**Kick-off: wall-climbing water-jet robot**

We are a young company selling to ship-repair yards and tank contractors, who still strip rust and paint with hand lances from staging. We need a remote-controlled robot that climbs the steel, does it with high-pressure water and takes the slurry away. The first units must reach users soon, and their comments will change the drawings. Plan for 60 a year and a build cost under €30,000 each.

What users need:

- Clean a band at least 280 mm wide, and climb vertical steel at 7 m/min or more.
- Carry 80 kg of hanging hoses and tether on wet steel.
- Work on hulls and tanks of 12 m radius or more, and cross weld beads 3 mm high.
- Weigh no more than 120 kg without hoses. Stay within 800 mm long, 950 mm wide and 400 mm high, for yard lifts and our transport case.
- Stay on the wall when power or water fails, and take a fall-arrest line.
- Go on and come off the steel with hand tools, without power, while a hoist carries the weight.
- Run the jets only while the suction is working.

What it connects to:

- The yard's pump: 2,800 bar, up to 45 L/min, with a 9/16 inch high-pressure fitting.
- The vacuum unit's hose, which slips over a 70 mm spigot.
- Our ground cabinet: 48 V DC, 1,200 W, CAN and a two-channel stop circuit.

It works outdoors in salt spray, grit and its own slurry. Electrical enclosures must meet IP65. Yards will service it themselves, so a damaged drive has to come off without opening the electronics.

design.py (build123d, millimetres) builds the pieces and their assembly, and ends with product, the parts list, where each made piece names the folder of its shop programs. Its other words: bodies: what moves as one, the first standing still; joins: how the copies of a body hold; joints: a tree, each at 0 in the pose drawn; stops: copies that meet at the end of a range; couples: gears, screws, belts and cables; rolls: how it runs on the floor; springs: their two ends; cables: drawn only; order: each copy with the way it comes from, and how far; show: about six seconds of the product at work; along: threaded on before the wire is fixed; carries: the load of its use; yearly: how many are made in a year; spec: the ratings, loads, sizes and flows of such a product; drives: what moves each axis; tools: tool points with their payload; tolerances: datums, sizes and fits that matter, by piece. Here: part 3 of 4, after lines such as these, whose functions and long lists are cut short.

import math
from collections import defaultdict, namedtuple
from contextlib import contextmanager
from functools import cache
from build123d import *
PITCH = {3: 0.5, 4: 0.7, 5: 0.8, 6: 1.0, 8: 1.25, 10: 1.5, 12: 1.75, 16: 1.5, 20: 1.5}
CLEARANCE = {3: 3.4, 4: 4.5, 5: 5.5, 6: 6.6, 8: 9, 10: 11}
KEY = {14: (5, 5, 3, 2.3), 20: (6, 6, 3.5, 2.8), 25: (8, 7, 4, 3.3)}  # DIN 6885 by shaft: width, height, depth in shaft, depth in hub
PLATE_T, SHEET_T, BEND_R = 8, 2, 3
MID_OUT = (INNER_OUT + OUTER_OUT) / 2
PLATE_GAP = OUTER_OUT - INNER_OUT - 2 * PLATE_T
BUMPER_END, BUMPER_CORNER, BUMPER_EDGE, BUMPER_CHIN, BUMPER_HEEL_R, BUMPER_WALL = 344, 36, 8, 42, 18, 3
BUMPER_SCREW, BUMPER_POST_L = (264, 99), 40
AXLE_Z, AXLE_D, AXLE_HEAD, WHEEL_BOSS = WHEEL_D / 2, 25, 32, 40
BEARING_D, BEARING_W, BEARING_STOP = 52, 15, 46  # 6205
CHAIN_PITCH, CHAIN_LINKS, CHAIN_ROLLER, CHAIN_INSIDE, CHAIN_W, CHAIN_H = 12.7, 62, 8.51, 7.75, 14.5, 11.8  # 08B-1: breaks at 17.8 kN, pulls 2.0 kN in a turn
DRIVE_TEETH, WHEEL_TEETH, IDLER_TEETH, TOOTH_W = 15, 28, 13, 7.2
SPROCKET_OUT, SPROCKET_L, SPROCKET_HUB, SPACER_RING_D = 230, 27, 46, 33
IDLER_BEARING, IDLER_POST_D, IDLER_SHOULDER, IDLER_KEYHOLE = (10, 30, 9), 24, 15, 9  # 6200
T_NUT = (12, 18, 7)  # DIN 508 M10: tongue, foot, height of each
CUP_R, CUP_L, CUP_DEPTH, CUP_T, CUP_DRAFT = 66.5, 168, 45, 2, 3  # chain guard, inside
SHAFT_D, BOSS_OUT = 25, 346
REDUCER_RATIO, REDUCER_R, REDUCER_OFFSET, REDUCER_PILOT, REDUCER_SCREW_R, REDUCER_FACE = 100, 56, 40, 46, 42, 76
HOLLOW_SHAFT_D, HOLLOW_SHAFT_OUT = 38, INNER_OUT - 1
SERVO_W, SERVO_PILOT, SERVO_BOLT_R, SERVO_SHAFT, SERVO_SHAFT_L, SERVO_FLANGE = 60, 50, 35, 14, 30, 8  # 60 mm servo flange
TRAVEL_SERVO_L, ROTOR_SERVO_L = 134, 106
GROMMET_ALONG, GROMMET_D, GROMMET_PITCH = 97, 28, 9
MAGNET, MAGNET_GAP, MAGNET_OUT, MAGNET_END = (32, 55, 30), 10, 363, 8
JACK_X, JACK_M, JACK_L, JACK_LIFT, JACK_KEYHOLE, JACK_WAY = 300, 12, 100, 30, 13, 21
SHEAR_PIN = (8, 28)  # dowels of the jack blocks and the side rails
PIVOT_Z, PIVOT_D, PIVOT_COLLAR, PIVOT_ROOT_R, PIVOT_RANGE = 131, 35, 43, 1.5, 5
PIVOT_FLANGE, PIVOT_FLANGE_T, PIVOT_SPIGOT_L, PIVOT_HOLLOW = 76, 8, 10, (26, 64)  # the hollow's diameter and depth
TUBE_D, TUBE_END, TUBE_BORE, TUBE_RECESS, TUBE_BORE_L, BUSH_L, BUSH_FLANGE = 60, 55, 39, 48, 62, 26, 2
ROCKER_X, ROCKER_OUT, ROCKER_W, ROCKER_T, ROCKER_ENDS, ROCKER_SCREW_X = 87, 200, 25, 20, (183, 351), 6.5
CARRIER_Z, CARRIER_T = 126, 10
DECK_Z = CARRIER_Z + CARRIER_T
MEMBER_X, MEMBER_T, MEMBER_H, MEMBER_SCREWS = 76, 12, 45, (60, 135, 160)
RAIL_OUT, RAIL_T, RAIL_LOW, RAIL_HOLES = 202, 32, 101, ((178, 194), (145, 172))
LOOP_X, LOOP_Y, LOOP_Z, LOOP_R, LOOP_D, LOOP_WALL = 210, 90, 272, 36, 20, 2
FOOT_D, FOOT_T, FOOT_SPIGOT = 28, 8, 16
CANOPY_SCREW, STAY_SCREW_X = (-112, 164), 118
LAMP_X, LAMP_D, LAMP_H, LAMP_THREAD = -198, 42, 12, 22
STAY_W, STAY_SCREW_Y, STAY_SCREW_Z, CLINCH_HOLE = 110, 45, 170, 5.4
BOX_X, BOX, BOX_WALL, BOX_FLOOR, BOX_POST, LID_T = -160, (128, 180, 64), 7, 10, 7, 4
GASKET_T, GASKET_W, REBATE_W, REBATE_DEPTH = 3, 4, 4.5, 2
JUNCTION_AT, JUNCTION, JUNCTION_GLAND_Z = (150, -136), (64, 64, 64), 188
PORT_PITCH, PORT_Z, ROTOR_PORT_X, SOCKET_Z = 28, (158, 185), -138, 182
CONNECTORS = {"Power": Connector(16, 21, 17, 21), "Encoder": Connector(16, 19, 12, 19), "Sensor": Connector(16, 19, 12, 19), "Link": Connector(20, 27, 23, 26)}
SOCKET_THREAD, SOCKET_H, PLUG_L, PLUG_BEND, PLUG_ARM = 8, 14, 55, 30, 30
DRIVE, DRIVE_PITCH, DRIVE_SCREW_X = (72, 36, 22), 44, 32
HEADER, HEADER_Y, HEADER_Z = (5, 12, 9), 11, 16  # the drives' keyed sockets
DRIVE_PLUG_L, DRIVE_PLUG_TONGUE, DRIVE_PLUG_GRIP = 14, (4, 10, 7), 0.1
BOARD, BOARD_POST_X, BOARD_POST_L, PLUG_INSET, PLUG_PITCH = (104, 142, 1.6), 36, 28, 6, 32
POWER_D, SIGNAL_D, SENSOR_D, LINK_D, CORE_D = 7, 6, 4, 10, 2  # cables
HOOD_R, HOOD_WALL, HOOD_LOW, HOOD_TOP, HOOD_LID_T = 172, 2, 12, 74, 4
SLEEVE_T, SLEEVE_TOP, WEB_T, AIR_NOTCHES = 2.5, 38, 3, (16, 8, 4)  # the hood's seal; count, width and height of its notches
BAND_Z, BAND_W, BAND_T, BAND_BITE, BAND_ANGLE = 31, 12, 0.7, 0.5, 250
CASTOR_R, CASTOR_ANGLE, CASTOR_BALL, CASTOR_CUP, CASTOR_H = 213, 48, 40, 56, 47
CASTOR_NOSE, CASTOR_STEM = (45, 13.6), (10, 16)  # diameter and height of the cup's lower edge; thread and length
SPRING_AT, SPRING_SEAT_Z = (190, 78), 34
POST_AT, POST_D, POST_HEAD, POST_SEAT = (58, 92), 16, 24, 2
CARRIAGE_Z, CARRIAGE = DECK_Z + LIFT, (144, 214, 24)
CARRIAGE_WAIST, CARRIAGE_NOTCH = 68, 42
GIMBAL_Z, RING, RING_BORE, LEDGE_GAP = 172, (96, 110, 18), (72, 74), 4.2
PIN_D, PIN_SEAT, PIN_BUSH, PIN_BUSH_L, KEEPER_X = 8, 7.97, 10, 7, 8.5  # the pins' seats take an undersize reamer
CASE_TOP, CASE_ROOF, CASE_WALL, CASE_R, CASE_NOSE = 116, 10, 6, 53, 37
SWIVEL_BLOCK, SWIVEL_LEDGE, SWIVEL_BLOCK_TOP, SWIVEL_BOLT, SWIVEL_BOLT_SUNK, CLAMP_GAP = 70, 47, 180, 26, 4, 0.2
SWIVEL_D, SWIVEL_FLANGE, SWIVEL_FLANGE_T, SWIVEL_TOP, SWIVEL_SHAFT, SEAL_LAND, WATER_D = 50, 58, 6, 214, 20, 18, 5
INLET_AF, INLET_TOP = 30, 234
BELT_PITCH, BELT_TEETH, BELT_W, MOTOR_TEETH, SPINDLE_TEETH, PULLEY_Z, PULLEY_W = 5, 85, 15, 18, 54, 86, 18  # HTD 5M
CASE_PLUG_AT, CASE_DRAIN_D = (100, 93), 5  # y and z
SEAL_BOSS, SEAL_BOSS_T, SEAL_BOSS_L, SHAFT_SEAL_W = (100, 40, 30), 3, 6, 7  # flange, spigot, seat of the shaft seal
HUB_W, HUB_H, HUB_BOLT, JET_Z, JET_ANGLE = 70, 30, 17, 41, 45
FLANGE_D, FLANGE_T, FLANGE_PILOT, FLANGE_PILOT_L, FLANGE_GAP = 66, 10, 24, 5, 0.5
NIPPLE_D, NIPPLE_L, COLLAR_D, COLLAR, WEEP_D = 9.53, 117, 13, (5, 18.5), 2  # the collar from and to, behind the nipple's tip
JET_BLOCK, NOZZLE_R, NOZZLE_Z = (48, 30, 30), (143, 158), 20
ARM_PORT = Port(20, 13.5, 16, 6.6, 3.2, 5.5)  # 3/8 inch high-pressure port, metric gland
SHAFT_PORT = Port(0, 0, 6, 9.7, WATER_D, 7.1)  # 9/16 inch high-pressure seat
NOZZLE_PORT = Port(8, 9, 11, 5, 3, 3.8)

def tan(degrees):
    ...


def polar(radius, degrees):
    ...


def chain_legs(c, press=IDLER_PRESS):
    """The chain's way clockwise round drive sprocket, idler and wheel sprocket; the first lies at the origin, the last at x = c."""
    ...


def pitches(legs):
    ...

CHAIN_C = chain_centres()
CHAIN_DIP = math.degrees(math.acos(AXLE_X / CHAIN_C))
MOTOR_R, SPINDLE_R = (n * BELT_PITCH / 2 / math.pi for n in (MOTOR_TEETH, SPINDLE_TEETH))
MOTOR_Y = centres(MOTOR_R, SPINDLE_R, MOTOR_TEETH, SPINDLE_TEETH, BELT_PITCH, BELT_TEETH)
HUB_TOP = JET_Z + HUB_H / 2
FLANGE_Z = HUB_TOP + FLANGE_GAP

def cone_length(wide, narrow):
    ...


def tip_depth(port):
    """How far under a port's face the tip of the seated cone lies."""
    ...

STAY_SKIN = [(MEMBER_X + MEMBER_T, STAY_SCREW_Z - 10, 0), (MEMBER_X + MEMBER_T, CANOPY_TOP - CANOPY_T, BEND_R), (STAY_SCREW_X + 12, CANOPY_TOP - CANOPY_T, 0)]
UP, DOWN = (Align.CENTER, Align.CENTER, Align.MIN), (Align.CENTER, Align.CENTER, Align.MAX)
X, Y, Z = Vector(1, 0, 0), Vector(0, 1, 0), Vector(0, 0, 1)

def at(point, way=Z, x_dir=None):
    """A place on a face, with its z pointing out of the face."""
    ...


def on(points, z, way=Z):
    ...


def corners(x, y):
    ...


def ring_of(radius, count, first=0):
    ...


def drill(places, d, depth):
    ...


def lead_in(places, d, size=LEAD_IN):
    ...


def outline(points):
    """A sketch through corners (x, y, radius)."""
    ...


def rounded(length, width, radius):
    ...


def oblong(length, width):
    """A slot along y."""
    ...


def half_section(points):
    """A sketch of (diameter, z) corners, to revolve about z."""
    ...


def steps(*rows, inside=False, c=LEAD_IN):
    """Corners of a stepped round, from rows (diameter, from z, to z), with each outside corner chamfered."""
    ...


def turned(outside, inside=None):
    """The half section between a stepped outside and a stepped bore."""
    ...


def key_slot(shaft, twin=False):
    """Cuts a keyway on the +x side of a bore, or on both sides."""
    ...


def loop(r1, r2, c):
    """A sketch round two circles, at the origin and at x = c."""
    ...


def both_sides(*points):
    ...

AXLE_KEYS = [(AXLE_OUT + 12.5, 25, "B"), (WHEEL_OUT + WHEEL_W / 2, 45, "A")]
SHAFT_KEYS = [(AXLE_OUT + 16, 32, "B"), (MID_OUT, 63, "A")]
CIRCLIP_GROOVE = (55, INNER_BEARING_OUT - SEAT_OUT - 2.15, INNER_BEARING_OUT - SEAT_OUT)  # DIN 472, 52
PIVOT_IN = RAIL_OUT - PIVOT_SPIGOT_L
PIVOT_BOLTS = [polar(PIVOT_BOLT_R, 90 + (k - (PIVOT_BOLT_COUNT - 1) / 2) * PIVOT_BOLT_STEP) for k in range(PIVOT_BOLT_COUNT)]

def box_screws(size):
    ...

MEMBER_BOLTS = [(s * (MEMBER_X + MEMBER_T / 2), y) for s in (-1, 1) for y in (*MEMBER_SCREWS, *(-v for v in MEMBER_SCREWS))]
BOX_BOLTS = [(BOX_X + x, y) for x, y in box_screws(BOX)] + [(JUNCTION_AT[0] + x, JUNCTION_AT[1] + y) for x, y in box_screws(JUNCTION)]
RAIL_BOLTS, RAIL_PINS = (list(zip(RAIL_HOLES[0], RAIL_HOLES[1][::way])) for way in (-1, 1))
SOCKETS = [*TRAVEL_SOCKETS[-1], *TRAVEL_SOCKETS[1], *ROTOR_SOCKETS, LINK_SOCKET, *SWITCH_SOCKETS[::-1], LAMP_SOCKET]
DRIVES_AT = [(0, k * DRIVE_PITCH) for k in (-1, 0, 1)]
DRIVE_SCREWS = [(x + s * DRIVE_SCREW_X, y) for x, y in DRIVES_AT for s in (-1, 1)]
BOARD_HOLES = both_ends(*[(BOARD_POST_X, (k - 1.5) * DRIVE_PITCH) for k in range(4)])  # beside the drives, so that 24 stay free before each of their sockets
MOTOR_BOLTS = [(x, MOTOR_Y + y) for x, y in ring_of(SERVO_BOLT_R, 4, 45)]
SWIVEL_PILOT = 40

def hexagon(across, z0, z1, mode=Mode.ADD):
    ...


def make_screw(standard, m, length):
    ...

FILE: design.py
@cache
def make_ring(inside, outside, length):
    """Washers, shims, inserts, seals and circlips."""
    with BuildPart() as p:
        Cylinder(outside / 2, length, align=UP)
        Cylinder(inside / 2, length, align=UP, mode=Mode.SUBTRACT)
    return p.part


@cache
def make_dowel(d, length):
    with BuildPart() as p:
        revolve(turned([(d, 0, length)]), Axis.Z)
    return p.part


@cache
def make_pull_dowel(d, length):
    """A screw in its thread draws it out again."""
    with BuildPart() as p:
        add(make_dowel(d, length))
        drill([at((0, 0, length))], 5, 10)
    return p.part


@cache
def make_stud(d, length):
    with BuildPart() as p:
        revolve(turned([(d, -length, 0)]), Axis.Z)
    return p.part


@cache
def make_nut(d, across, height):
    with BuildPart() as p:
        hexagon(across, 0, height)
        drill([at((0, 0, height))], d, height)
    return p.part


@cache
def make_shaft_nut():
    with BuildPart() as p:
        add(make_ring(SWIVEL_SHAFT, 32, 6))
        with PolarLocations(16, 4):
            Box(4, 4, 12, mode=Mode.SUBTRACT)
    return p.part


@cache
def make_t_nut():
    """z = 0 is its shoulder; the tongue points to -z and runs along x."""
    tongue, foot, height = T_NUT
    with BuildPart() as p:
        Box(foot, foot, height, align=UP)
        Box(foot, tongue - 0.3, height, align=DOWN)
        drill([at((0, 0, height))], IDLER_BEARING[0], 2 * height)
    return p.part


@cache
def make_standoff(m, across, length, stud):
    with BuildPart() as p:
        hexagon(across, 0, length)
        Cylinder(m / 2, stud, align=DOWN)
        drill([at((0, 0, length))], m, 2.5 * m)
    return p.part


@cache
def make_insert():
    with BuildPart() as p:
        Cylinder(3, 10, align=DOWN)
        drill([at((0, 0, 0))], 5, 10)
    return p.part


@cache
def make_clinch_nut():
    with BuildPart() as p:
        Cylinder(4, 2, align=UP)
        Cylinder(2.7, 0.9, align=DOWN)
        drill([at((0, 0, 2))], 4, 3)
    return p.part


@cache
def make_key(shaft, length, form):
    width, height, *_ = KEY[shaft]
    with BuildPart() as p:
        with BuildSketch():
            (SlotOverall if form == "A" else Rectangle)(length, width)
        extrude(amount=height)
        chamfer(p.faces().filter_by(Plane.XY).edges(), 0.3)
    return p.part


@cache
def make_bearing_inner():
    with BuildPart() as p:
        revolve(half_section([(AXLE_D, 0), (33.6, 0), (33.6, 5), (31, 5), (31, 10), (33.6, 10), (33.6, BEARING_W), (AXLE_D, BEARING_W)]), Axis.Z)
    return p.part


@cache
def make_bearing_outer():
    """With its seals, and the balls as a bead that runs in the inner ring's groove."""
    with BuildPart() as p:
        revolve(half_section([(33.8, 0.5), (44, 0.5), (44, 0), (BEARING_D, 0, 0.8), (BEARING_D, BEARING_W, 0.8), (44, BEARING_W), (44, BEARING_W - 0.5), (33.8, BEARING_W - 0.5),
                              (33.8, 9.95), (31.1, 9.95), (31.1, 5.05), (33.8, 5.05)]), Axis.Z)
    return p.part


@cache
def make_flanged_bush(inside, outside, flange, thick, length):
    """The flange stands on z = 0."""
    with BuildPart() as p:
        Cylinder(flange / 2, thick, align=UP)
        Cylinder(outside / 2, length - thick, align=DOWN)
        drill([at((0, 0, thick))], inside + 0.04, length)
        lead_in([at((0, 0, thick))], inside + 0.04, 0.8 * thick)
    return p.part


@cache
def make_screw_plug():
    """DIN 908 M16 x 1.5."""
    with BuildPart() as p:
        revolve(turned([(16, -10, 0), (21, 0, 3)]), Axis.Z)
        hexagon(8, -4, 3, Mode.SUBTRACT)
    return p.part


@cache
def make_circlip(inside, outside, thick):
    with BuildPart() as p:
        add(make_ring(inside, outside, thick))
        Box(outside, inside / 4, thick, align=(Align.MIN, Align.CENTER, Align.MIN), mode=Mode.SUBTRACT)
    return p.part


@cache
def make_pivot_plug():
    with BuildPart() as p:
        Cylinder(TUBE_RECESS / 2 + 0.5, 4, align=DOWN)
        drill([at((0, 0, -4), -Z)], TUBE_RECESS - 4, 2)
    return p.part


@cache
def make_jack_plug():
    with BuildPart() as p:
        Cylinder(JACK_KEYHOLE / 2 + 0.2, BUMPER_WALL - 0.5, align=DOWN)
    return p.part


@cache
def make_grommet():
    with BuildPart() as p:
        revolve(half_section([(0, -2), (GROMMET_D + 5, -2), (GROMMET_D + 5, 0), (1.025 * GROMMET_D, 0), (1.025 * GROMMET_D, PLATE_T), (GROMMET_D + 5, PLATE_T), (GROMMET_D + 5, PLATE_T + 2), (0, PLATE_T + 2)]), Axis.Z)
        drill(on(ring_of(GROMMET_PITCH / 2, 2), PLATE_T + 2), POWER_D, PLATE_T + 4)
    return p.part


@cache
def make_magnet():
    with BuildPart() as p:
        Box(*MAGNET, align=DOWN)
    return p.part


# ================================================================ Bought drive parts
def toothed(teeth):
    """ISO 606 teeth, with a gap at +x."""
    pitch_r, seat = CHAIN_PITCH / 2 / math.sin(math.pi / teeth), CHAIN_ROLLER / 2 + 0.1
    flank = (3 + 2 * seat) * tan(30)
    with BuildSketch(mode=Mode.PRIVATE) as sketch:
        Circle(pitch_r + 2.2)
        with PolarLocations(pitch_r, teeth):
            add(outline([(-2 * seat, 0, seat), (3, -flank), (3, flank)]), mode=Mode.SUBTRACT)
    return sketch.sketch


@cache
def make_sprocket(teeth, length, rows):
    """The first row of teeth is centred on z = 0; a keyway points to +x, the hub to +z."""
    with BuildPart() as p:
        for k in range(rows):
            extrude(Plane.XY.offset(k * (SPROCKET_L - TOOTH_W)) * toothed(teeth), TOOTH_W / 2, both=True)
        Cylinder(SPROCKET_HUB / 2, length - TOOTH_W / 2, align=UP)
        drill([at((0, 0, length))], SHAFT_D + 0.02, 2 * length)
        key_slot(SHAFT_D, twin=True)
    return p.part


def race(inside, outside, width, bead):
    """The inner ring of a ball bearing, centred on z = 0; the outer ring's bead runs in its groove."""
    half = [(inside, width / 2), (outside, width / 2), (outside, bead / 2), (outside - 2, bead / 2)]
    with BuildPart(mode=Mode.PRIVATE) as p:
        revolve(half_section([*half, *[(d, -z) for d, z in half[::-1]]]), Axis.Z)
    return p.part


IDLER_RACE = (IDLER_BEARING[0], 16.4, IDLER_BEARING[2], 3)


def room_for(inside, outside, width, bead):
    """Cuts the room in which that inner ring runs."""
    Cylinder(outside / 2 - 0.95, width + 1, mode=Mode.SUBTRACT)
    add(race(inside, outside + 0.1, width + 1, bead - 0.1), mode=Mode.SUBTRACT)


@cache
def make_idler_sprocket():
    """With the outer ring, balls and seals of its bearing."""
    with BuildPart() as p:
        extrude(toothed(IDLER_TEETH), TOOTH_W / 2, both=True)
        Cylinder(IDLER_BEARING[1] / 2, IDLER_BEARING[2] - 0.4)
        room_for(*IDLER_RACE)
    return p.part


CHAIN_LEGS = chain_legs(CHAIN_C)
CHAIN_START = ((CHAIN_LEGS[0].heading - CHAIN_DIP) % 360 * DRIVE_TEETH / 360) % 1  # puts a roller on top of the drive sprocket


def chain_pin(s):
    """Where the chain is, s pitches after it meets the drive sprocket."""
    for centre, r, teeth, heading, turn, run in CHAIN_LEGS:
        wrap = abs(turn) / 360 * teeth
        if s < wrap:
            return centre + polar(r, heading + 90 + turn * s / wrap)
        if s < wrap + run / CHAIN_PITCH:
            return centre + polar(r, heading + turn + 90) + polar((s - wrap) * CHAIN_PITCH, heading + turn)
        s -= wrap + run / CHAIN_PITCH

def gap_angle(k):
    """The way in which a tooth gap of the rear chain's idler (1) or wheel sprocket (2) points."""
    _, r, teeth, heading, turn, _ = CHAIN_LEGS[k]
    return heading + math.copysign(90, r) + math.copysign((CHAIN_START - pitches(CHAIN_LEGS[:k])) % 1 * 360 / teeth, turn) - CHAIN_DIP


def chain_loop(grow):
    """A sketch within a line that runs so far outside the pins."""
    arcs = [[centre + polar(r + grow, heading + 90 + turn * share) for share in (0, 0.5, 1)] for centre, r, _, heading, turn, _ in CHAIN_LEGS]
    with BuildSketch(mode=Mode.PRIVATE) as sketch:
        with BuildLine():
            for arc, following in zip(arcs, arcs[1:] + arcs[:1]):
                ThreePointArc(*arc)
                Line(arc[-1], following[0])
        make_face()
    return sketch.sketch


@cache
def make_chain():
    with BuildPart() as p:
        with BuildSketch(Plane.XY.offset(CHAIN_INSIDE / 2), Plane.XY.offset(-CHAIN_W / 2)):
            add(chain_loop(CHAIN_H / 2))
            add(chain_loop(-CHAIN_H / 2), mode=Mode.SUBTRACT)
        extrude(amount=(CHAIN_W - CHAIN_INSIDE) / 2, dir=Z)  # the side plates as two bands
        with Locations(*[chain_pin(k + CHAIN_START) for k in range(CHAIN_LINKS)]):
            Cylinder(CHAIN_ROLLER / 2, CHAIN_W + 2.5)
    return p.part


SERVO_LEADS, SERVO_GLAND = {TRAVEL_SERVO_L: (-34, -70), ROTOR_SERVO_L: (-84, -98)}, (12, 8)


@cache
def make_servo_case(length):
    """The flange's face is z = 0; its two leads, for power and encoder, leave by glands toward -x."""
    half = SERVO_W / 2
    with BuildPart() as p:
        extrude(rounded(SERVO_W, SERVO_W, 3), -SERVO_FLANGE)
        extrude(outline([(sx * u, sy * v) for sx, sy in corners(1, 1) for u, v in [(half, half - 18), (half - 18, half)][::sx * sy]]), -length)
        Cylinder(SERVO_PILOT / 2 - 0.02, 3, align=UP)
        with Locations(*[at((-half, 0, z), -X) for z in SERVO_LEADS[length]]):
            Cylinder(SERVO_GLAND[0] / 2, SERVO_GLAND[1], align=UP)
        drill(on(ring_of(SERVO_BOLT_R, 4, 45), 0), CLEARANCE[5], SERVO_FLANGE)
        drill([at((0, 0, 3))], SERVO_SHAFT + 0.1, length - 16)
        drill([at((0, 0, -14))], 33, 52)
    return p.part


@cache
def make_servo_rotor(length):
    width, height, depth, _ = KEY[SERVO_SHAFT]
    with BuildPart() as p:
        revolve(turned([(SERVO_SHAFT, 20 - length, -65.8), (32, -65.8, -14.2), (SERVO_SHAFT, -14.2, SERVO_SHAFT_L)]), Axis.Z)
        extrude(Plane.YZ.offset(SERVO_SHAFT / 2 - depth) * Pos(0, SERVO_SHAFT_L - 10) * oblong(16, width), height)
        drill([at((0, 0, SERVO_SHAFT_L))], 5, 12)
    return p.part


MOTOR_SEAT = at((REDUCER_FACE, REDUCER_OFFSET, 0), X)
REDUCER_OUTPUT, CROWN_WHEEL, PINION_L = BOSS_OUT - MID_OUT, (96, 20), 38.5


@cache
def make_reducer_case():
    r, top = REDUCER_R, REDUCER_OFFSET + 28
    with BuildPart() as p:
        extrude(outline([(-r, -r, r - 1), (r, -r, r - 1), (r, top), (-20, top, 20), (-r, top + 20 - r, 20)]), PLATE_GAP / 2, both=True)
        extrude(Plane(MOTOR_SEAT) * rounded(SERVO_W, SERVO_W, 3), r - REDUCER_FACE)
        Cylinder(REDUCER_PILOT / 2 - 0.02, PLATE_GAP + 2 * PLATE_T)
        Cylinder(HOLLOW_SHAFT_D / 2 + 0.05, 100, mode=Mode.SUBTRACT)
        Cylinder(CROWN_WHEEL[0] / 2 + 0.5, CROWN_WHEEL[1] + 0.4, mode=Mode.SUBTRACT)
        for s in (-1, 1):
            drill(on(ring_of(REDUCER_SCREW_R, 4), s * PLATE_GAP / 2, Z * s), 6, 14)
        drill([MOTOR_SEAT], SERVO_PILOT, 4)
        drill([MOTOR_SEAT], 26.2, 33)
        drill([MOTOR_SEAT], 17.2, PINION_L + 0.2)
        drill([MOTOR_SEAT * Pos(x, y) for x, y in ring_of(SERVO_BOLT_R, 4, 45)], 5, 14)
    return p.part


@cache
def make_reducer_input():
    """Clamping hub and pinion, along z from the motor's flange; the planets and teeth are left undrawn."""
    with BuildPart() as p:
        revolve(turned([(26, 4.5, 32.8), (17, 32.8, PINION_L)]), Axis.Z)
        drill([at((0, 0, 4.5), -Z)], SERVO_SHAFT + 0.02, SERVO_SHAFT_L - 4)
        Box(SERVO_SHAFT / 2 + KEY[SERVO_SHAFT][3], KEY[SERVO_SHAFT][0], SERVO_SHAFT_L, align=(Align.MIN, Align.CENTER, Align.MIN), mode=Mode.SUBTRACT)
    return p.part


@cache
def make_reducer_output():
    start, half = HOLLOW_SHAFT_OUT - MID_OUT, CROWN_WHEEL[1] / 2
    with BuildPart() as p:
        revolve(turned([(HOLLOW_SHAFT_D, start, -half), (CROWN_WHEEL[0], -half, half), (HOLLOW_SHAFT_D, half, REDUCER_OUTPUT)], [(SHAFT_D + 0.02, start, REDUCER_OUTPUT)]), Axis.Z)
        key_slot(SHAFT_D)
    return p.part


@cache
def make_pulley(teeth, shaft, flange):
    r = teeth * BELT_PITCH / 2 / math.pi - 0.57
    with BuildPart() as p:
        with BuildSketch():
            Circle(r)
            with PolarLocations(r - 0.6, teeth):
                Circle(1.55, mode=Mode.SUBTRACT)
        extrude(amount=PULLEY_W)
        if flange:
            with Locations((0, 0, 0.5), (0, 0, PULLEY_W - 0.5)):
                Cylinder(flange / 2, 1)
        drill([at((0, 0, PULLEY_W))], shaft + 0.04, PULLEY_W)
        key_slot(shaft)
    return p.part


@cache
def make_belt():
    with BuildPart() as p:
        with BuildSketch():
            add(loop(SPINDLE_R + 1.17, MOTOR_R + 1.17, MOTOR_Y))
            add(loop(SPINDLE_R - 0.57, MOTOR_R - 0.57, MOTOR_Y), mode=Mode.SUBTRACT)  # without its teeth
        extrude(amount=BELT_W / 2, both=True)
    return p.part


# ================================================================ Bought water parts
SWIVEL_END, SWIVEL_THREAD = HUB_TOP - tip_depth(SHAFT_PORT), (FLANGE_Z - FLANGE_PILOT_L, FLANGE_Z + FLANGE_T)


@cache
def make_swivel_body():
    """With its bearings, high-pressure seal and the hexagon of the 9/16 inch inlet. z = 0 is the flange's underside."""
    top, inlet = SWIVEL_TOP - CASE_TOP, INLET_TOP - CASE_TOP
    with BuildPart() as p:
        revolve(turned([(SWIVEL_PILOT - 0.04, -6, 0), (SWIVEL_FLANGE, 0, SWIVEL_FLANGE_T), (SWIVEL_D, SWIVEL_FLANGE_T, top), (INLET_AF, top, inlet)]), Axis.Z)
        hexagon(INLET_AF + 1, top, inlet - 3)
        drill([at((0, 0, inlet))], 14.3, 14)  # 9/16-18 UNF
        drill([at((0, 0, inlet))], WATER_D, 50)
        drill([at((0, 0, -6), -Z)], 25.1, 62)
        drill([at((0, 0, 10), -Z)], 36.2, 30)
        drill([at((0, 0, 56), -Z)], 10.1, 24)
        drill([at((SWIVEL_D / 2, 0, 74), X)], 2, 8)  # weep hole
    return p.part


@cache
def make_swivel_shaft():
    width, height, depth, _ = KEY[SWIVEL_SHAFT]
    z = lambda height: height - CASE_TOP
    with BuildPart() as p:
        revolve(half_section([(SHAFT_PORT.tip, z(SWIVEL_END)), (SHAFT_PORT.tip + 2 * tan(30) * (SWIVEL_THREAD[0] - SWIVEL_END), z(SWIVEL_THREAD[0])),
                              *steps((16, *map(z, SWIVEL_THREAD)), (SEAL_LAND, z(SWIVEL_THREAD[1]), z(PULLEY_Z - 7)), (SWIVEL_SHAFT, z(PULLEY_Z - 7), z(PULLEY_Z + PULLEY_W)),
                                     (25, z(PULLEY_Z + PULLEY_W), 10.1), (36, 10.1, 39.9), (25, 39.9, 55.8), (10, 55.8, 79.9)), (WATER_D, 79.9), (WATER_D, z(SWIVEL_END))]), Axis.Z)
        extrude(Plane.YZ.offset(SWIVEL_SHAFT / 2 - depth) * Pos(0, z(PULLEY_Z + PULLEY_W / 2)) * oblong(14, width), height)
    return p.part


@cache
def make_nipple():
    nose, (tip, water) = cone_length(NIPPLE_D, ARM_PORT.tip), (ARM_PORT.tip, ARM_PORT.bore)
    with BuildPart() as p:
        revolve(half_section([(water, 0), (tip, 0), (NIPPLE_D, nose), (NIPPLE_D, NIPPLE_L - nose), (tip, NIPPLE_L), (water, NIPPLE_L)]), Axis.Z)
    return p.part


GLAND_NUT = (4.5, 21, 31)  # start of the thread, start and end of the hexagon, behind the nipple's tip


@cache
def make_gland_nut():
    """Bears on the collar's back. z = 0 is the nipple's tip."""
    start, head, end = GLAND_NUT
    with BuildPart() as p:
        revolve(turned([(ARM_PORT.m, start, head + 1)]), Axis.Z)
        hexagon(22, head, end)
        drill([at((0, 0, end))], NIPPLE_D + 0.2, end)
        drill([at((0, 0, 0), -Z)], COLLAR_D + 0.2, COLLAR[1])
    return p.part


NOZZLE_L, NOZZLE_THREAD = JET_Z - JET_BLOCK[2] / 2 - NOZZLE_Z, 8


@cache
def make_nozzle():
    """z = 0 is the block's face."""
    tip, neck = -tip_depth(NOZZLE_PORT), 6
    with BuildPart() as p:
        revolve(half_section([(0, tip), (NOZZLE_PORT.tip, tip), (neck, tip + cone_length(neck, NOZZLE_PORT.tip)), (neck, -NOZZLE_THREAD), (NOZZLE_PORT.m, -NOZZLE_THREAD), (NOZZLE_PORT.m, 1), (0, 1)]), Axis.Z)
        hexagon(10, 1, NOZZLE_L)
        drill([at((0, 0, tip), -Z)], NOZZLE_PORT.bore, NOZZLE_L - tip - 2.5)
        drill([at((0, 0, NOZZLE_L))], 1, 4)  # the sapphire's 0.45 orifice
    return p.part


@cache
def make_castor_cup():
    """With its bed of small balls and its wiper. z = 0 is the large ball's centre."""
    (nose, low), (stem, stem_l), top = CASTOR_NOSE, CASTOR_STEM, CASTOR_H - CASTOR_BALL / 2
    with BuildPart() as p:
        revolve(half_section([(0, low - CASTOR_BALL / 2), (nose, low - CASTOR_BALL / 2), *steps((CASTOR_CUP, 0, top), (stem, top, top + stem_l))[1:], (0, top + stem_l)]), Axis.Z)
        Sphere(CASTOR_BALL / 2 + 0.05, mode=Mode.SUBTRACT)
        hexagon(5, top + stem_l - 4, top + stem_l, Mode.SUBTRACT)
    return p.part


@cache
def make_castor_ball():
    with BuildPart() as p:
        Sphere(CASTOR_BALL / 2)
    return p.part


@cache
def make_seal_band():
    """Its worm lies at +x, with the head toward +y."""
    inside = HOOD_R + SLEEVE_T - BAND_BITE
    with BuildPart() as p:
        Cylinder(inside + BAND_T, BAND_W)
        with Locations((inside + 5, 0)):
            Box(11, 20, BAND_W + 2)
        extrude(Plane(at((inside + 6, 10, 0), Y, Z)) * outline(ring_of(7 / math.sqrt(3), 6)), 8)
        Cylinder(inside, BAND_W + 2, mode=Mode.SUBTRACT)
    return p.part


# ================================================================ Bought electric parts
GLAND_H, GLAND_SEAL = 25, (13, 12, 9)  # the seal's diameter, height above the wall and length


@cache
def make_gland():
    with BuildPart() as p:
        revolve(half_section([(0, -8), (16, -8), (16, 0), (15.2, 0), (15.2, 6), (21, 6), (21, GLAND_H, 4), (0, GLAND_H)]), Axis.Z)
        hexagon(19, 0, 3.5)
        drill([at((0, 0, GLAND_H))], 11, GLAND_H + 8)
        drill([at((0, 0, GLAND_SEAL[1] + GLAND_SEAL[2]))], GLAND_SEAL[0], GLAND_SEAL[2])
    return p.part


@cache
def make_tether_socket():
    with BuildPart() as p:
        revolve(turned([(20, -8, 0), (23, 0, 30)]), Axis.Z)
        hexagon(27, 0, 5)
        drill([at((0, 0, 30))], 19, 14)
    return p.part


@cache
def make_socket(kind):
    """Its keyed contacts are left undrawn."""
    panel, across, mate, _ = CONNECTORS[kind]
    with BuildPart() as p:
        revolve(turned([(panel, -SOCKET_THREAD, 1), (mate, 1, SOCKET_H)]), Axis.Z)
        hexagon(across, 0, 4)
    return p.part


@cache
def make_plug(kind, d, angled):
    """As it sits on its socket. An angled one's arm points to +x."""
    _, _, mate, body = CONNECTORS[kind]
    mouth = at((PLUG_ARM, 0, PLUG_BEND), X) if angled else at((0, 0, PLUG_L))
    with BuildPart() as p:
        revolve(turned([(body, 5, 18), (body - 2, 18, PLUG_BEND + body / 2 - 1 if angled else PLUG_L)]), Axis.Z)
        if angled:
            with Locations(mouth):
                Cylinder(body / 2 - 2, PLUG_ARM, align=DOWN)
        drill([at((0, 0, 5), -Z)], mate, SOCKET_H - 5)
        drill([mouth], d, 6)
    return p.part


HEADER_X = DRIVE[0] / 2 - 8 + HEADER[0]  # their mouths


@cache
def make_servo_drive():
    """Supply and motor plug in at +x, signals and encoder at -x."""
    with BuildPart() as p:
        Box(*DRIVE[:2], 3, align=UP)
        Box(DRIVE[0] - 16, *DRIVE[1:], align=UP)
        with Locations(*on(corners(HEADER_X - HEADER[0] / 2, HEADER_Y), HEADER_Z)):
            Box(*HEADER)
        with Locations(*on(corners(HEADER_X - DRIVE_PLUG_TONGUE[0] / 2, HEADER_Y), HEADER_Z)):
            Box(*DRIVE_PLUG_TONGUE, mode=Mode.SUBTRACT)
        drill(on(ring_of(DRIVE_SCREW_X, 2), 3), CLEARANCE[3], 3)
    return p.part


@cache
def make_drive_plug():
    """x = 0 is its socket's mouth. Key and contacts are left undrawn."""
    length, width, height = DRIVE_PLUG_TONGUE
    with BuildPart() as p:
        Box(DRIVE_PLUG_L, *HEADER[1:], align=(Align.MIN, Align.CENTER, Align.CENTER))
        Box(length, width + DRIVE_PLUG_GRIP, height + DRIVE_PLUG_GRIP, align=(Align.MAX, Align.CENTER, Align.CENTER))
    return p.part


LAMP_STEM = 24


@cache
def make_status_lamp():
    with BuildPart() as p:
        with BuildSketch(Plane.XZ):
            with BuildLine():
                Polyline((0, LAMP_H), (0, -LAMP_STEM), (LAMP_THREAD / 2, -LAMP_STEM), (LAMP_THREAD / 2, 0), (LAMP_D / 2, 0), (LAMP_D / 2, 1))
                TangentArc((0, LAMP_H), (LAMP_D / 2, 1), tangent=(1, 0))
            make_face()
        revolve(axis=Axis.Z)
    return p.part


SWITCH_H = 34


@cache
def make_vacuum_switch():
    with BuildPart() as p:
        revolve(turned([(10, -6, 0), (18, 0, SWITCH_H)]), Axis.Z)
        hexagon(19, 0, 8)
    return p.part


# ================================================================ Assembly, in the order in which it goes together
PLACES, PARTS, PIECES = defaultdict(list), {}, {}
BODIES, JOINS, STEPS = {"frame": []}, [], [[]]
ORANGE, BLACK, CHARCOAL, STEEL, ALUMINIUM = "#e0733c paint", "#3b3c3b paint", "#3e3f3e plastic", "stainless steel", "aluminium"
ANODISED = "#3b3c3b anodised aluminium"
AL, SHEET_AL, STAINLESS = "aluminium 6061-T6", "aluminium 5052-H32", "stainless steel 304"
A4, BLACK_A4 = "stainless steel 316", "#2e2f30 blackened stainless steel"  # all screws, steel nuts and plain dowels; the screws are A4-80


def thread(d, start, end, male=False, pitch=None):
    return {"male": male, "d": d, "pitch": pitch or PITCH[d], "from": tuple(start), "to": tuple(end)}


def threads(places, d, depth):
    return [thread(d, p.position, (p * Pos(0, 0, -depth)).position) for p in places]


def made(name, material, finish, **more):
    folder = name.lower().replace(" ", "_")
    PARTS[name], PIECES[name] = globals()["make_" + folder], {"folder": folder, "material": material, "finish": finish, **more}


def bought(name, sold_as, make, *sizes, **more):
    PARTS[name], PIECES[name] = lambda: make(*sizes), {"bought": sold_as, **more}


def copies(piece, body, *places):
    """Sets copies of a piece on a body, and gives their names."""
    names = [f"{piece}-{len(PLACES[piece]) + k + 1}" for k in range(len(places))]
    PLACES[piece] += places
    BODIES.setdefault(body, []).extend(names)
    return names


def step(names, way=None, travel=120, **more):
    STEPS[-1].append({"put": names, **({"from": tuple(round(v, 5) for v in way), "travel": travel} if way else {}), **more})
    return names


def moves(*ways):
    return [tuple(round(v, 3) for v in way) for way in ways]


def put(piece, body, places, way=None, travel=120, **more):
    return step(copies(piece, body, *places), way, travel, **more)


def push(piece, body, places, travel=40, sense=1):
    """Puts each copy in along its own z."""
    names, by_way = copies(piece, body, *places), defaultdict(list)
    for name, place in zip(names, places):
        by_way[tuple(round(v * sense, 5) + 0 for v in Plane(place).z_dir)].append(name)
    for way, together in by_way.items():
        step(together, Vector(way), travel)
    return names


def screws(kind, m, length, body, places, bright=False, **way):
    name, standard = f"{'Bright ' + kind.lower() if bright else kind} screw M{m}x{length}", {"Cap": "ISO4762", "Button": "ISO7380", "Sunk": "ISO10642"}[kind]
    bought(name, f"{standard} M{m}x{length}", make_screw, standard, m, length, material=A4, finish=STEEL if bright else BLACK_A4)
    return put(name, body, places, **way) if way else push(name, body, places, length + 6)


def join(how, names, others):
    JOINS.extend([a, b, how] for a, b in zip(names, others * (len(names) // len(others))))


@contextmanager
def aside(name, way=None, travel=200, **more):
    """What is put together within is a group, which then goes on as one."""
    STEPS.append([])
    yield
    group = {"group": name, "steps": STEPS.pop()}
    STEPS[-1].append(group)
    step(["@" + name], way, travel, **more)


for name in ("Outer plate left", "Outer plate right", "Inner plate left", "Inner plate right", "Arm end", "Guard bracket", "Pivot tube", "Axle block", "Carrier", "Cross member", "Side rail",
             "Electronics box", "Junction box", "Carriage", "Gimbal ring", "Swivel block", "Belt case", "Rocker bar", "Jack block"):
    made(name, AL, ANODISED)
for name in ("Spacer", "Tie plate", "Wheel hub", "Bearing housing", "Magnet end", "Rocker seat", "Cover post", "Spring seat", "Seal boss"):
    made(name, AL, ALUMINIUM)
for name in ("Cover left", "Cover right", "Gable panel", "Rear panel"):
    made(name, SHEET_AL, ORANGE)
for name in ("Arm floor", "Sprocket shield", "Lower housing", "Cover stay", "Electronics lid", "Junction lid"):
    made(name, SHEET_AL, BLACK)
for name in ("Guard rod", "Sprocket spacer", "Wheel spacer", "End washer", "Front idler post", "Rear idler post", "Rotor flange", "Rotor spider", "Magnet guard", "Guard cheek", "Magnet shim", "Pivot washer",
             "Rocker spring", "Head spring", "Guide post", "Hood lid", "Hood wall", "Hood brim", "Hood gusset", "Castor plate", "Stand pipe", "Seal spring", "Suction riser", "Suction outlet", "Clamp ring", "Loop foot"):
    made(name, STAINLESS, STEEL)
for name in ("Bumper A", "Bumper B"):
    made(name, "PA12", CHARCOAL)
for name in ("Electronics gasket", "Junction gasket"):
    made(name, "foam", "black rubber")
for name in ("Hood seal", "Skirt seal"):
    made(name, "rubber EPDM", "black rubber")
for name in ("Axle", "Drive shaft", "Pivot shaft"):
    made(name, "stainless steel 420", STEEL)  # bar bought quenched and tempered to 800 MPa
for name in ("Rotor hub", "Nozzle block"):
    made(name, "stainless steel 316", STEEL)  # bar bought cold-drawn to 700 MPa yield, as for the nipples and their fittings; autofrettaged at 560 MPa before the seats are finished
made("Cleat", AL, ORANGE)
made("Chain guard", "PC", CHARCOAL)
made("Rear loop", STAINLESS, "chrome")  # polished, not plated
made("Tyre", "rubber NR", "black rubber")
made("White rim", "acetal (POM)", "white plastic")
made("Yoke", "mild steel S235", "zinc steel")  # zinc flake
made("Guide bush", "phosphor bronze", "bronze")
made("Central cover", "ASA", "#444443 plastic")
made("Controller board", "FR4", "green plastic")

TRAVEL_SERVO = "servo motor 48 V 400 W 3000 rpm 1.27 N m, 60 flange, IP67, 17-bit encoder, 24 V spring brake, flying leads"
ROTOR_SERVO = "servo motor 48 V 400 W 3000 rpm 1.27 N m, 60 flange, IP67, 17-bit encoder, flying leads"
REDUCER = "right-angle planetary and hypoid reducer 100:1, 130 N m, 200 N m peak, hollow shaft 25, for a 60 servo flange"
IDLER = "idler sprocket 08B-1, 13 teeth, on a sealed stainless ball bearing 10 x 30 x 9"
SWIVEL = "ultra-high-pressure swivel 2800 bar 45 L/min 1500 rpm, 9/16 inch inlet"
GLAND = "cable gland M16 x 1.5, cable 4 to 10 mm, nylon, IP68"
CASTOR = "ball castor 40 with stem M10 x 16, cup 56, hardened stainless balls and cup, wiper seal, for any attitude, 280 kg"
bought("Travel motor", TRAVEL_SERVO, make_servo_case, TRAVEL_SERVO_L, material="aluminium", finish="black paint", grams=1450)
bought("Travel motor rotor", TRAVEL_SERVO, make_servo_rotor, TRAVEL_SERVO_L, material="steel", finish="steel", grams=400)
bought("Rotor motor", ROTOR_SERVO, make_servo_case, ROTOR_SERVO_L, material="aluminium", finish="black paint", grams=950)
bought("Rotor motor rotor", ROTOR_SERVO, make_servo_rotor, ROTOR_SERVO_L, material="steel", finish="steel", grams=380, threads=threads([at((0, 0, SERVO_SHAFT_L))], 5, 12))
bought("Reducer case", REDUCER, make_reducer_case, material="aluminium", finish=ALUMINIUM, grams=2400,
       threads=threads([MOTOR_SEAT * Pos(x, y) for x, y in ring_of(SERVO_BOLT_R, 4, 45)], 5, 14) + threads([p for s in (-1, 1) for p in on(ring_of(REDUCER_SCREW_R, 4), s * PLATE_GAP / 2, Z * s)], 6, 14))
bought("Reducer input", REDUCER, make_reducer_input, material="steel", finish="steel", grams=100)
bought("Reducer output", REDUCER, make_reducer_output, material="steel", finish="steel", grams=1300)
bought("Drive sprocket", "double sprocket for two chains 08B-1, 15 teeth, 37 long, bore 25, two keyways 8", make_sprocket, DRIVE_TEETH, HOLLOW_SHAFT_OUT - SPROCKET_OUT, 2, material="steel C45", finish="zinc steel", grams=430)
bought("Wheel sprocket", "sprocket 08B-1, 28 teeth, hub turned to 46 x 27, bore 25, two keyways 8", make_sprocket, WHEEL_TEETH, SPROCKET_L, 1, material="steel C45", finish="zinc steel", grams=680)
bought("Idler sprocket", IDLER, make_idler_sprocket, material="steel C45", finish="zinc steel", grams=85)
bought("Idler ring", IDLER, race, *IDLER_RACE, material="stainless steel", finish=STEEL, grams=9)
bought("Chain", "roller chain 08B-1, simplex, nickel-plated, 62 pitches", make_chain, material="steel", finish="steel", grams=550)
bought("Wheel bearing inner", "BEARING 6205", make_bearing_inner)
bought("Wheel bearing outer", "BEARING 6205", make_bearing_outer)
bought("Bearing circlip", "internal circlip DIN472 52 x 2, stainless", make_circlip, 46, CIRCLIP_GROOVE[0], 2, material="stainless spring steel 301", finish=STEEL, grams=8, flexible=True)
bought("Pulley nut", "self-locking slotted shaft nut M20 x 1, 32 x 6, stainless", make_shaft_nut, material=A4, finish=STEEL, grams=20, threads=[thread(SWIVEL_SHAFT, (0, 0, 0), (0, 0, 6), False, 1)])
for shaft, keys in ((AXLE_D, AXLE_KEYS), (SHAFT_D, SHAFT_KEYS)):
    for _, length, form in keys:
        size = f"{KEY[shaft][0]}x{KEY[shaft][1]}x{length}"
        bought(f"Key {size}", f"parallel key DIN6885 {form} {size.replace('x', ' x ')}, steel C45", make_key, shaft, length, form, material="steel C45", finish="steel", grams=round(KEY[shaft][0] * KEY[shaft][1] * length * 0.0075, 1))
for d, length in ((4, 16), (5, 16)):
    bought(f"Dowel {d}x{length}", f"ISO2338 {d}x{length}", make_dowel, d, length, material=A4, finish=BLACK_A4)
bought("Dowel {}x{}".format(*SHEAR_PIN), "dowel pin ISO 8734, 8 m6 x 28, hardened stainless", make_dowel, *SHEAR_PIN, material="stainless steel 420", finish=STEEL, grams=11)
bought(f"Dowel {PIN_D}x20", "dowel pin with puller thread M5, ISO 8735, 8 m6 x 20, hardened stainless", make_pull_dowel, PIN_D, 20, material="stainless steel 420", finish=STEEL, grams=6)
bought("Pivot bush", "flanged composite bush 35 x 39 x 26, flange 47, bronze-backed", make_flanged_bush, PIVOT_D, TUBE_BORE, TUBE_RECESS - 1, BUSH_FLANGE, BUSH_L, material="bronze and PTFE", finish="bronze", grams=58)
bought("Gimbal bush", "flanged plain bush 8 x 10 x 7.5, flange 15, plastic", make_flanged_bush, PIN_D, PIN_BUSH, 15, 0.9, PIN_BUSH_L + 0.5, material="plastic", finish="grey plastic", grams=0.4)
bought("Pivot plug", "flush sealing cap 48 x 4, rubber-cased", make_pivot_plug, material="rubber NBR", finish=CHARCOAL, grams=3)
bought("Jack plug", "flush rubber blanking plug for a hole of 13", make_jack_plug, material="rubber EPDM", finish=CHARCOAL, grams=0.4)
bought("Grommet", "split rubber grommet for two cables, for a hole of 28 in 8 plate", make_grommet, material="rubber", finish="black rubber", grams=8)
for kind, along in (("Pole", MAGNET[2]), ("Cross", MAGNET[0])):
    bought(f"{kind} magnet", f"neodymium block magnet N48H 55 x 32 x 30, magnetised along {along}, nickel and epoxy coated", make_magnet, material="neodymium", finish="nickel", grams=396)
bought("Jack screw", "socket cap screw M12 x 100, threaded up to the head, stainless A4-80, with a nylon patch", make_screw, "ISO4762", JACK_M, JACK_L, material=A4, finish=BLACK_A4, grams=92,
       threads=[thread(JACK_M, (0, 0, 0), (0, 0, -JACK_L), True)])
bought("Tensioner nut", "T-slot nut DIN508 M10 x 12, stainless", make_t_nut, material=A4, finish=STEEL, grams=21, threads=[thread(IDLER_BEARING[0], (0, 0, -T_NUT[2]), (0, 0, T_NUT[2]))])
bought("Guard post", "hexagon standoff M5 x 45, male-female, stainless", make_standoff, 5, 8, CUP_DEPTH, 8, material=STAINLESS, finish=STEEL, grams=19,
       threads=[thread(5, (0, 0, 0), (0, 0, -8), True), thread(5, (0, 0, CUP_DEPTH), (0, 0, CUP_DEPTH - 12.5))])
bought("Bumper post", "hexagon standoff M6 x 40, male-female, stainless", make_standoff, 6, 10, BUMPER_POST_L, 8, material=STAINLESS, finish=STEEL, grams=26,
       threads=[thread(6, (0, 0, 0), (0, 0, -8), True), thread(6, (0, 0, BUMPER_POST_L), (0, 0, BUMPER_POST_L - 15))])
bought("Board post", "hexagon standoff M3 x 28, male-female, brass", make_standoff, 3, 5.5, BOARD_POST_L, 6, material="brass", finish="brass", grams=6,
       threads=[thread(3, (0, 0, 0), (0, 0, -6), True), thread(3, (0, 0, BOARD_POST_L), (0, 0, BOARD_POST_L - 7.5))])
bought("Bumper insert", "INSERT M5x10", make_insert)
bought("Clinch nut", "CLINCH M4", make_clinch_nut)
bought("Washer M4", "ISO7089 M4", make_ring, 4.3, 9, 0.8, material=A4, finish=STEEL)
bought("Pin keeper", "large washer ISO7093 M4, 4.3 x 12 x 1", make_ring, 4.3, 12, 1, material=STAINLESS, finish=STEEL, grams=1)
bought("Pulley washer", "mudguard washer M5, 5.3 x 20 x 1.5, stainless", make_ring, 5.3, 20, 1.5, material=STAINLESS, finish=STEEL, grams=3)
bought("Lock nut", "ISO4035 M8", make_nut, 8, 13, 4, material=A4, finish=STEEL)
bought("Spring stud", "ROD M8x30", make_stud, 8, 30, material=A4, finish=STEEL)
bought("Case plug", "screw plug DIN908 M16 x 1.5, stainless, with its sealing ring", make_screw_plug, material=A4, finish=STEEL, grams=21, threads=[thread(16, (0, 0, 0), (0, 0, -10), True)])
bought("Motor pulley", "timing pulley HTD 5M, 18 teeth, 15 mm belt, flanged, without hub, bore 14, keyway 5", make_pulley, MOTOR_TEETH, SERVO_SHAFT, 33, material="steel", finish="steel", grams=55)
bought("Spindle pulley", "timing pulley HTD 5M, 54 teeth, 15 mm belt, without hub, bore 20, keyway 6", make_pulley, SPINDLE_TEETH, SWIVEL_SHAFT, 0, material="aluminium", finish=ALUMINIUM, grams=240)
bought("Belt", "timing belt round-tooth 5 mm, 15 wide, endless, 425 long, 85 teeth", make_belt, material="rubber", finish="black rubber", grams=22, flexible=True)
bought("Swivel body", SWIVEL, make_swivel_body, material="stainless steel", finish=STEEL, grams=1200)
bought("Swivel shaft", SWIVEL, make_swivel_shaft, material="stainless steel", finish=STEEL, grams=520,
       threads=[thread(16, *[(0, 0, z - CASE_TOP) for z in SWIVEL_THREAD], True), thread(SWIVEL_SHAFT, (0, 0, PULLEY_Z - 7 - CASE_TOP), (0, 0, PULLEY_Z + 2 - CASE_TOP), True, 1)])
bought("Shaft seal", "shaft seal 18 x 30 x 7, FKM", make_ring, SEAL_LAND, SEAL_BOSS[2], SHAFT_SEAL_W, material="rubber FKM", finish="black rubber", grams=5)
bought("Nipple", "high-pressure nipple 3/8 inch, bore 3.2, 117 long, coned and threaded 3/8-24 left, 4100 bar", make_nipple, material="stainless steel", finish=STEEL, grams=56,
       threads=[thread(NIPPLE_D, (0, 0, end + s * 3.5), (0, 0, end + s * 22), True, 1.058) for end, s in ((0, 1), (NIPPLE_L, -1))])
bought("Nipple collar", "high-pressure collar 3/8-24 left", make_ring, NIPPLE_D, COLLAR_D, COLLAR[1] - COLLAR[0], material="stainless steel", finish=STEEL, grams=7,
       threads=[thread(NIPPLE_D, (0, 0, 0), (0, 0, COLLAR[1] - COLLAR[0]), False, 1.058)])
bought("Gland nut", "high-pressure gland nut M20 x 1.5 for 3/8 inch tube", make_gland_nut, material="stainless steel", finish=STEEL, grams=50, threads=[thread(ARM_PORT.m, (0, 0, GLAND_NUT[0]), (0, 0, GLAND_NUT[1]), True)])
bought("Nozzle", "sapphire nozzle 0.45, M8 with sealing cone, 3000 bar", make_nozzle, material="stainless steel", finish=STEEL, grams=7, threads=[thread(NOZZLE_PORT.m, (0, 0, 1), (0, 0, -NOZZLE_THREAD), True)])
bought("Castor ball", CASTOR, make_castor_ball, material="stainless steel 420", finish=STEEL, grams=261)
bought("Castor cup", CASTOR, make_castor_cup, material="stainless steel", finish=STEEL, grams=355,
       threads=[thread(CASTOR_STEM[0], *[(0, 0, CASTOR_H - CASTOR_BALL / 2 + z) for z in (0, CASTOR_STEM[1])], True)])
bought("Castor nut", "ISO4032 M10", make_nut, CASTOR_STEM[0], 16, 8.4, material=A4, finish=STEEL)
bought("Seal band", "worm-drive hose clip DIN 3017, 340 to 360, band 12, stainless", make_seal_band, material=A4, finish=STEEL, grams=90, flexible=True)
bought("Gland", GLAND, make_gland, material="PA6", finish="black plastic", grams=6, threads=[thread(16, (0, 0, 0), (0, 0, -8), True)])
bought(f"Gland seal {LINK_D}", GLAND, make_ring, LINK_D, GLAND_SEAL[0], GLAND_SEAL[2], material="rubber", finish="black rubber", grams=1)
CONTACTS = {"Power": ("M17, 4 x 20 A and 2 signal", 28, 48), "Encoder": ("M12 A, 8 pins", 18, 24), "Sensor": ("M12 A, 4 pins", 18, 22), "Link": ("M23 hybrid, 4 x 30 A and 8 signal", 55, 110)}  # with the grams of socket and plug


def plug_name(socket):
    return f"{socket.kind} plug" + " angled" * (socket.tilt is not None)


for socket in SOCKETS:
    (contacts, socket_g, plug_g), (panel, _, mate, _), angled = CONTACTS[socket.kind], CONNECTORS[socket.kind], socket.tilt is not None
    coupling = lambda male: thread(mate, (0, 0, 5), (0, 0, SOCKET_H), male, 1)
    bought(f"{socket.kind} socket", f"circular connector {contacts}, keyed, panel, IP67", make_socket, socket.kind, material="brass", finish="nickel", grams=socket_g,
           threads=[thread(panel, (0, 0, 0), (0, 0, -SOCKET_THREAD), True), coupling(True)])
    bought(plug_name(socket), f"circular cable plug {contacts}, keyed, {'angled' if angled else 'straight'}, IP67", make_plug, socket.kind, socket.d, angled, material="PA6", finish="black plastic", grams=plug_g, threads=[coupling(False)])
bought("Tether socket", "power inlet socket 48 V DC, circular M23 hybrid, panel, 4 x 30 A and 8 signal, IP67", make_tether_socket, material="brass", finish="nickel", grams=70, threads=[thread(20, (0, 0, 0), (0, 0, -8), True, 1.5)])
bought("Servo drive", "DC servo drive 48 V 15 A, 30 A peak, CANopen, isolated safe torque off, safe brake output", make_servo_drive, material="aluminium", finish="black paint", grams=90)
bought("Drive plug", "keyed friction-lock crimp plug for the servo drive's sockets, 12 x 9 x 14", make_drive_plug, material="PA6", finish="green plastic", grams=2)
bought("Status lamp", "LED dome lamp 42, green, 24 V 0.5 W, M22 x 1.5, IP67", make_status_lamp, material="PC", finish="#a2c55e plastic", grams=18, threads=[thread(LAMP_THREAD, (0, 0, 0), (0, 0, -LAMP_STEM), True, 1.5)])
bought("Lamp nut", "hexagon panel nut M22 x 1.5, nylon", make_nut, LAMP_THREAD, 27, 5, material="PA6", finish="black plastic", grams=2, threads=[thread(LAMP_THREAD, (0, 0, 0), (0, 0, 5), False, 1.5)])
bought("Vacuum switch", "vacuum switch -0.2 bar, normally open, 24 V 0.5 A, M10 x 1, IP67", make_vacuum_switch, material="stainless steel", finish=STEEL, grams=55, threads=[thread(10, (0, 0, 0), (0, 0, -6), True, 1)])

JOINTS, COUPLES, STOPS, SPRINGS, DRIVES, WHEELS = [], [], [], [], [], []
SIDES = {"left": -1, "right": 1}


def hinge(name, base, moves, point, axis, **more):
    JOINTS.append({"name": name, "type": "hinge", "on": base, "moves": moves, "at": tuple(point), "axis": tuple(axis), **more})

def centre_frame():
    body = "frame"
    put("Carrier", body, [Pos(0, 0, CARRIER_Z)])
    rocker_seats = put("Rocker seat", body, on(corners(ROCKER_X, ROCKER_OUT), CARRIER_Z, -Z), -Z, 40)
    screws("Sunk", 6, 20, body, on(corners(ROCKER_X, ROCKER_OUT), DECK_Z))
    with aside("loop", Z):
        tube = put("Rear loop", body, [Pos(LOOP_X, 0, DECK_Z + FOOT_T)])
        join("weld", put("Loop foot", body, on(both_sides((LOOP_X, LOOP_Y)), DECK_Z), -Z, 40), tube)  # TIG
    screws("Sunk", 10, 30, body, on(both_sides((LOOP_X, LOOP_Y)), CARRIER_Z, -Z))
    put("Spring seat", body, on(corners(*SPRING_AT), CARRIER_Z, -Z), -Z, 40)
    screws("Sunk", 8, 22, body, on(corners(*SPRING_AT), DECK_Z))
    with aside("cross frame", Z):  # a marked set: before anodising it is bolted up with the two pivot bores in line, and its dowel holes are reamed through both pieces
        for s in SIDES.values():
            with aside(f"rail {s}", Y if s > 0 else None, 40):
                pivot = lambda o: at((0, s * o, PIVOT_Z), Y * s, X * -s)
                rail = put("Side rail", body, [pivot(RAIL_OUT - RAIL_T)])
                pins = [at((e * (MEMBER_X + MEMBER_T - SHEAR_PIN[1]), s * y, z), X * e) for e in (-1, 1) for y, z in RAIL_PINS]
                join("press", push("Dowel {}x{}".format(*SHEAR_PIN), body, pins, 30), rail)
                put("Pivot shaft", body, [pivot(PIVOT_IN)], Y * s, 60)  # on jointing compound, which keeps water from the aluminium
                screws("Cap", 8, 25, body, [pivot(RAIL_OUT + PIVOT_FLANGE_T) * Pos(bolt) for bolt in PIVOT_BOLTS])
        for e in (-1, 1):
            put("Cross member", body, [Pos(e * (MEMBER_X + MEMBER_T / 2), 0, DECK_Z)], X * e, 40)
            screws("Cap", 8, 30, body, [at((e * (MEMBER_X + MEMBER_T), s * y, z), X * e) for s in (-1, 1) for y, z in RAIL_BOLTS])
        with aside("stay", X, 60):
            stay = put("Cover stay", body, [at((0, 0, 0), -Y, X)])
            join("press", push("Clinch nut", body, [at((STAY_SCREW_X, 0, STAY_SKIN[-1][1] - SHEET_T), -Z)], 10), stay)
        screws("Button", 5, 12, body, [at((STAY_SKIN[0][0] + SHEET_T, s * STAY_SCREW_Y, STAY_SCREW_Z), X) for s in (-1, 1)])
    screws("Cap", 6, 20, body, on(MEMBER_BOLTS, CARRIER_Z, -Z))
    return rocker_seats


def close_box(name, middle, size):
    x, y = middle
    top = DECK_Z + size[2]
    put(f"{name} gasket", "frame", [Pos(x, y, top - (REBATE_DEPTH + GASKET_T) / 2)], Z, 20)
    put(f"{name} lid", "frame", [Pos(x, y, top)], Z, 20)
    screws("Button", 4, 12, "frame", on([(x + u, y + v) for u, v in box_screws(size)], top + LID_T))


BOARD_Z = DECK_Z + BOX_FLOOR + BOARD_POST_L


def socket_place(socket):
    """On the box's side, with its x along an angled plug's arm."""
    return at((socket.x, socket.side * BOX[1] / 2, socket.z), Y * socket.side, mirrored(socket.tilt or 0, 1))


def electrics():
    """The two boxes are wired on the bench; every lead from outside plugs in later."""
    body, floor = "frame", DECK_Z + BOX_FLOOR
    inside = lambda points: [(BOX_X + x, y) for x, y in points]
    with aside("electronics", Z):
        put("Electronics box", body, [Pos(BOX_X, 0, DECK_Z)])
        for socket in SOCKETS:
            push(f"{socket.kind} socket", body, [socket_place(socket._replace(tilt=0))], 20)
        push("Board post", body, on(inside(BOARD_HOLES), floor), 70)
        drives = put("Servo drive", body, on(inside(DRIVES_AT), floor), Z, 80)
        screws("Button", 3, 8, body, on(inside(DRIVE_SCREWS), floor + 3))
        for e in (-1, 1):
            mouths = [at((x + e * HEADER_X, y + s * HEADER_Y, floor + HEADER_Z), Z, X * e) for s in (-1, 1) for x, y in inside(DRIVES_AT)]
            join("press", put("Drive plug", body, mouths, path=moves(X * e * (DRIVE_PLUG_TONGUE[0] + 1), Z * 60)), drives)
        put("Controller board", body, [Pos(BOX_X, 0, BOARD_Z)], Z, 50)
        screws("Button", 3, 8, body, on(inside(BOARD_HOLES), BOARD_Z + BOARD[2]))
        close_box("Electronics", (BOX_X, 0), BOX)
    x, y = JUNCTION_AT
    with aside("junction", Z):
        put("Junction box", body, [Pos(x, y, DECK_Z)])
        gland = at((x - JUNCTION[0] / 2, y, JUNCTION_GLAND_Z), -X)
        step(copies("Gland", body, gland) + copies(f"Gland seal {LINK_D}", body, gland * Pos(0, 0, GLAND_SEAL[1])), -X, 20)
        push("Tether socket", body, [at((x + JUNCTION[0] / 2, y, SOCKET_Z), X)], 20)
        close_box("Junction", JUNCTION_AT, JUNCTION)
    screws("Sunk", 5, 20, body, on(BOX_BOLTS, CARRIER_Z, -Z))


def rotor_drive():
    pins = lambda way, reach: [at(Z * GIMBAL_Z + way * s * (reach - 20), way * s) for s in (-1, 1)]
    bushes = lambda way, reach: [at(Z * GIMBAL_Z + way * s * reach, way * s) for s in (-1, 1)]
    motor, pin = at((0, MOTOR_Y, CASE_TOP), -Z, X), f"Dowel {PIN_D}x20"
    put("Belt case", "head", [Pos(0, 0, HOOD_TOP)])
    step(copies("Swivel body", "head", Pos(0, 0, CASE_TOP)) + copies("Swivel shaft", "rotor", Pos(0, 0, CASE_TOP)), Z, 100)
    with aside("gimbal", Z, 140):
        block = put("Swivel block", "head", [Pos(0, 0, CASE_TOP + CLAMP_GAP)])
        join("press", push("Gimbal bush", "head", bushes(X, SWIVEL_BLOCK / 2), 12), block)
        with aside("ring", Z, 40):
            ring = put("Gimbal ring", "gimbal", [Pos(0, 0, GIMBAL_Z)])
            join("press", push("Gimbal bush", "gimbal", bushes(Y, RING[1] / 2), 12), ring)
        join("press", push(pin, "gimbal", pins(X, RING[0] / 2), 25), ring)
        with aside("carriage", -Z, 90):
            carriage = put("Carriage", "carriage", [Pos(0, 0, CARRIAGE_Z)])
            join("press", put("Guide bush", "carriage", on(corners(*POST_AT), CARRIAGE_Z), Z, 40), carriage)
        join("press", push(pin, "carriage", pins(Y, CARRIAGE_WAIST), 25), carriage)
        keepers = [Pos(KEEPER_X, 0, 0) * place for place in bushes(Y, CARRIAGE_WAIST)]
        push("Pin keeper", "carriage", keepers, 10)
        screws("Button", 4, 10, "carriage", [place * Pos(0, 0, 1) for place in keepers])
    screws("Cap", 6, 70, "head", on(corners(SWIVEL_BOLT, SWIVEL_BOLT), SWIVEL_BLOCK_TOP - SWIVEL_BOLT_SUNK))
    rotor = step(copies("Rotor motor", "head", motor) + copies("Rotor motor rotor", "rotor motor", motor), Z, 140)[1:]
    push("Washer M4", "head", on(MOTOR_BOLTS, CASE_TOP + SERVO_FLANGE), 10)
    screws("Cap", 4, 16, "head", on(MOTOR_BOLTS, CASE_TOP + SERVO_FLANGE + 0.8))  # loose in the flange's holes, for the belt's take-up
    with aside("belt", -Z, 50):
        join("glue", put("Motor pulley", "rotor motor", [Pos(0, MOTOR_Y, PULLEY_Z)]), rotor)  # keyed, with retaining compound
        put("Belt", "head", [Location((0, 0, PULLEY_Z + PULLEY_W / 2), (0, 0, 90))], in_place="threaded")
    push("Pulley washer", "rotor motor", [at((0, MOTOR_Y, PULLEY_Z), -Z)], 20)
    screws("Cap", 5, 12, "rotor motor", [at((0, MOTOR_Y, PULLEY_Z - 1.5), -Z)])
    put("Spindle pulley", "rotor", [Pos(0, 0, PULLEY_Z)], -Z, 60)
    put("Pulley nut", "rotor", [Pos(0, 0, PULLEY_Z - 6)], -Z, 40)
    push("Case plug", "head", [at((CASE_NOSE, *CASE_PLUG_AT), X)], 20)
    with aside("seal", -Z, 40):
        boss = put("Seal boss", "head", [Pos(0, 0, HOOD_TOP)])
        join("press", put("Shaft seal", "head", [Pos(0, 0, HOOD_TOP + SEAL_BOSS_T - SHAFT_SEAL_W)], Z, 20), boss)
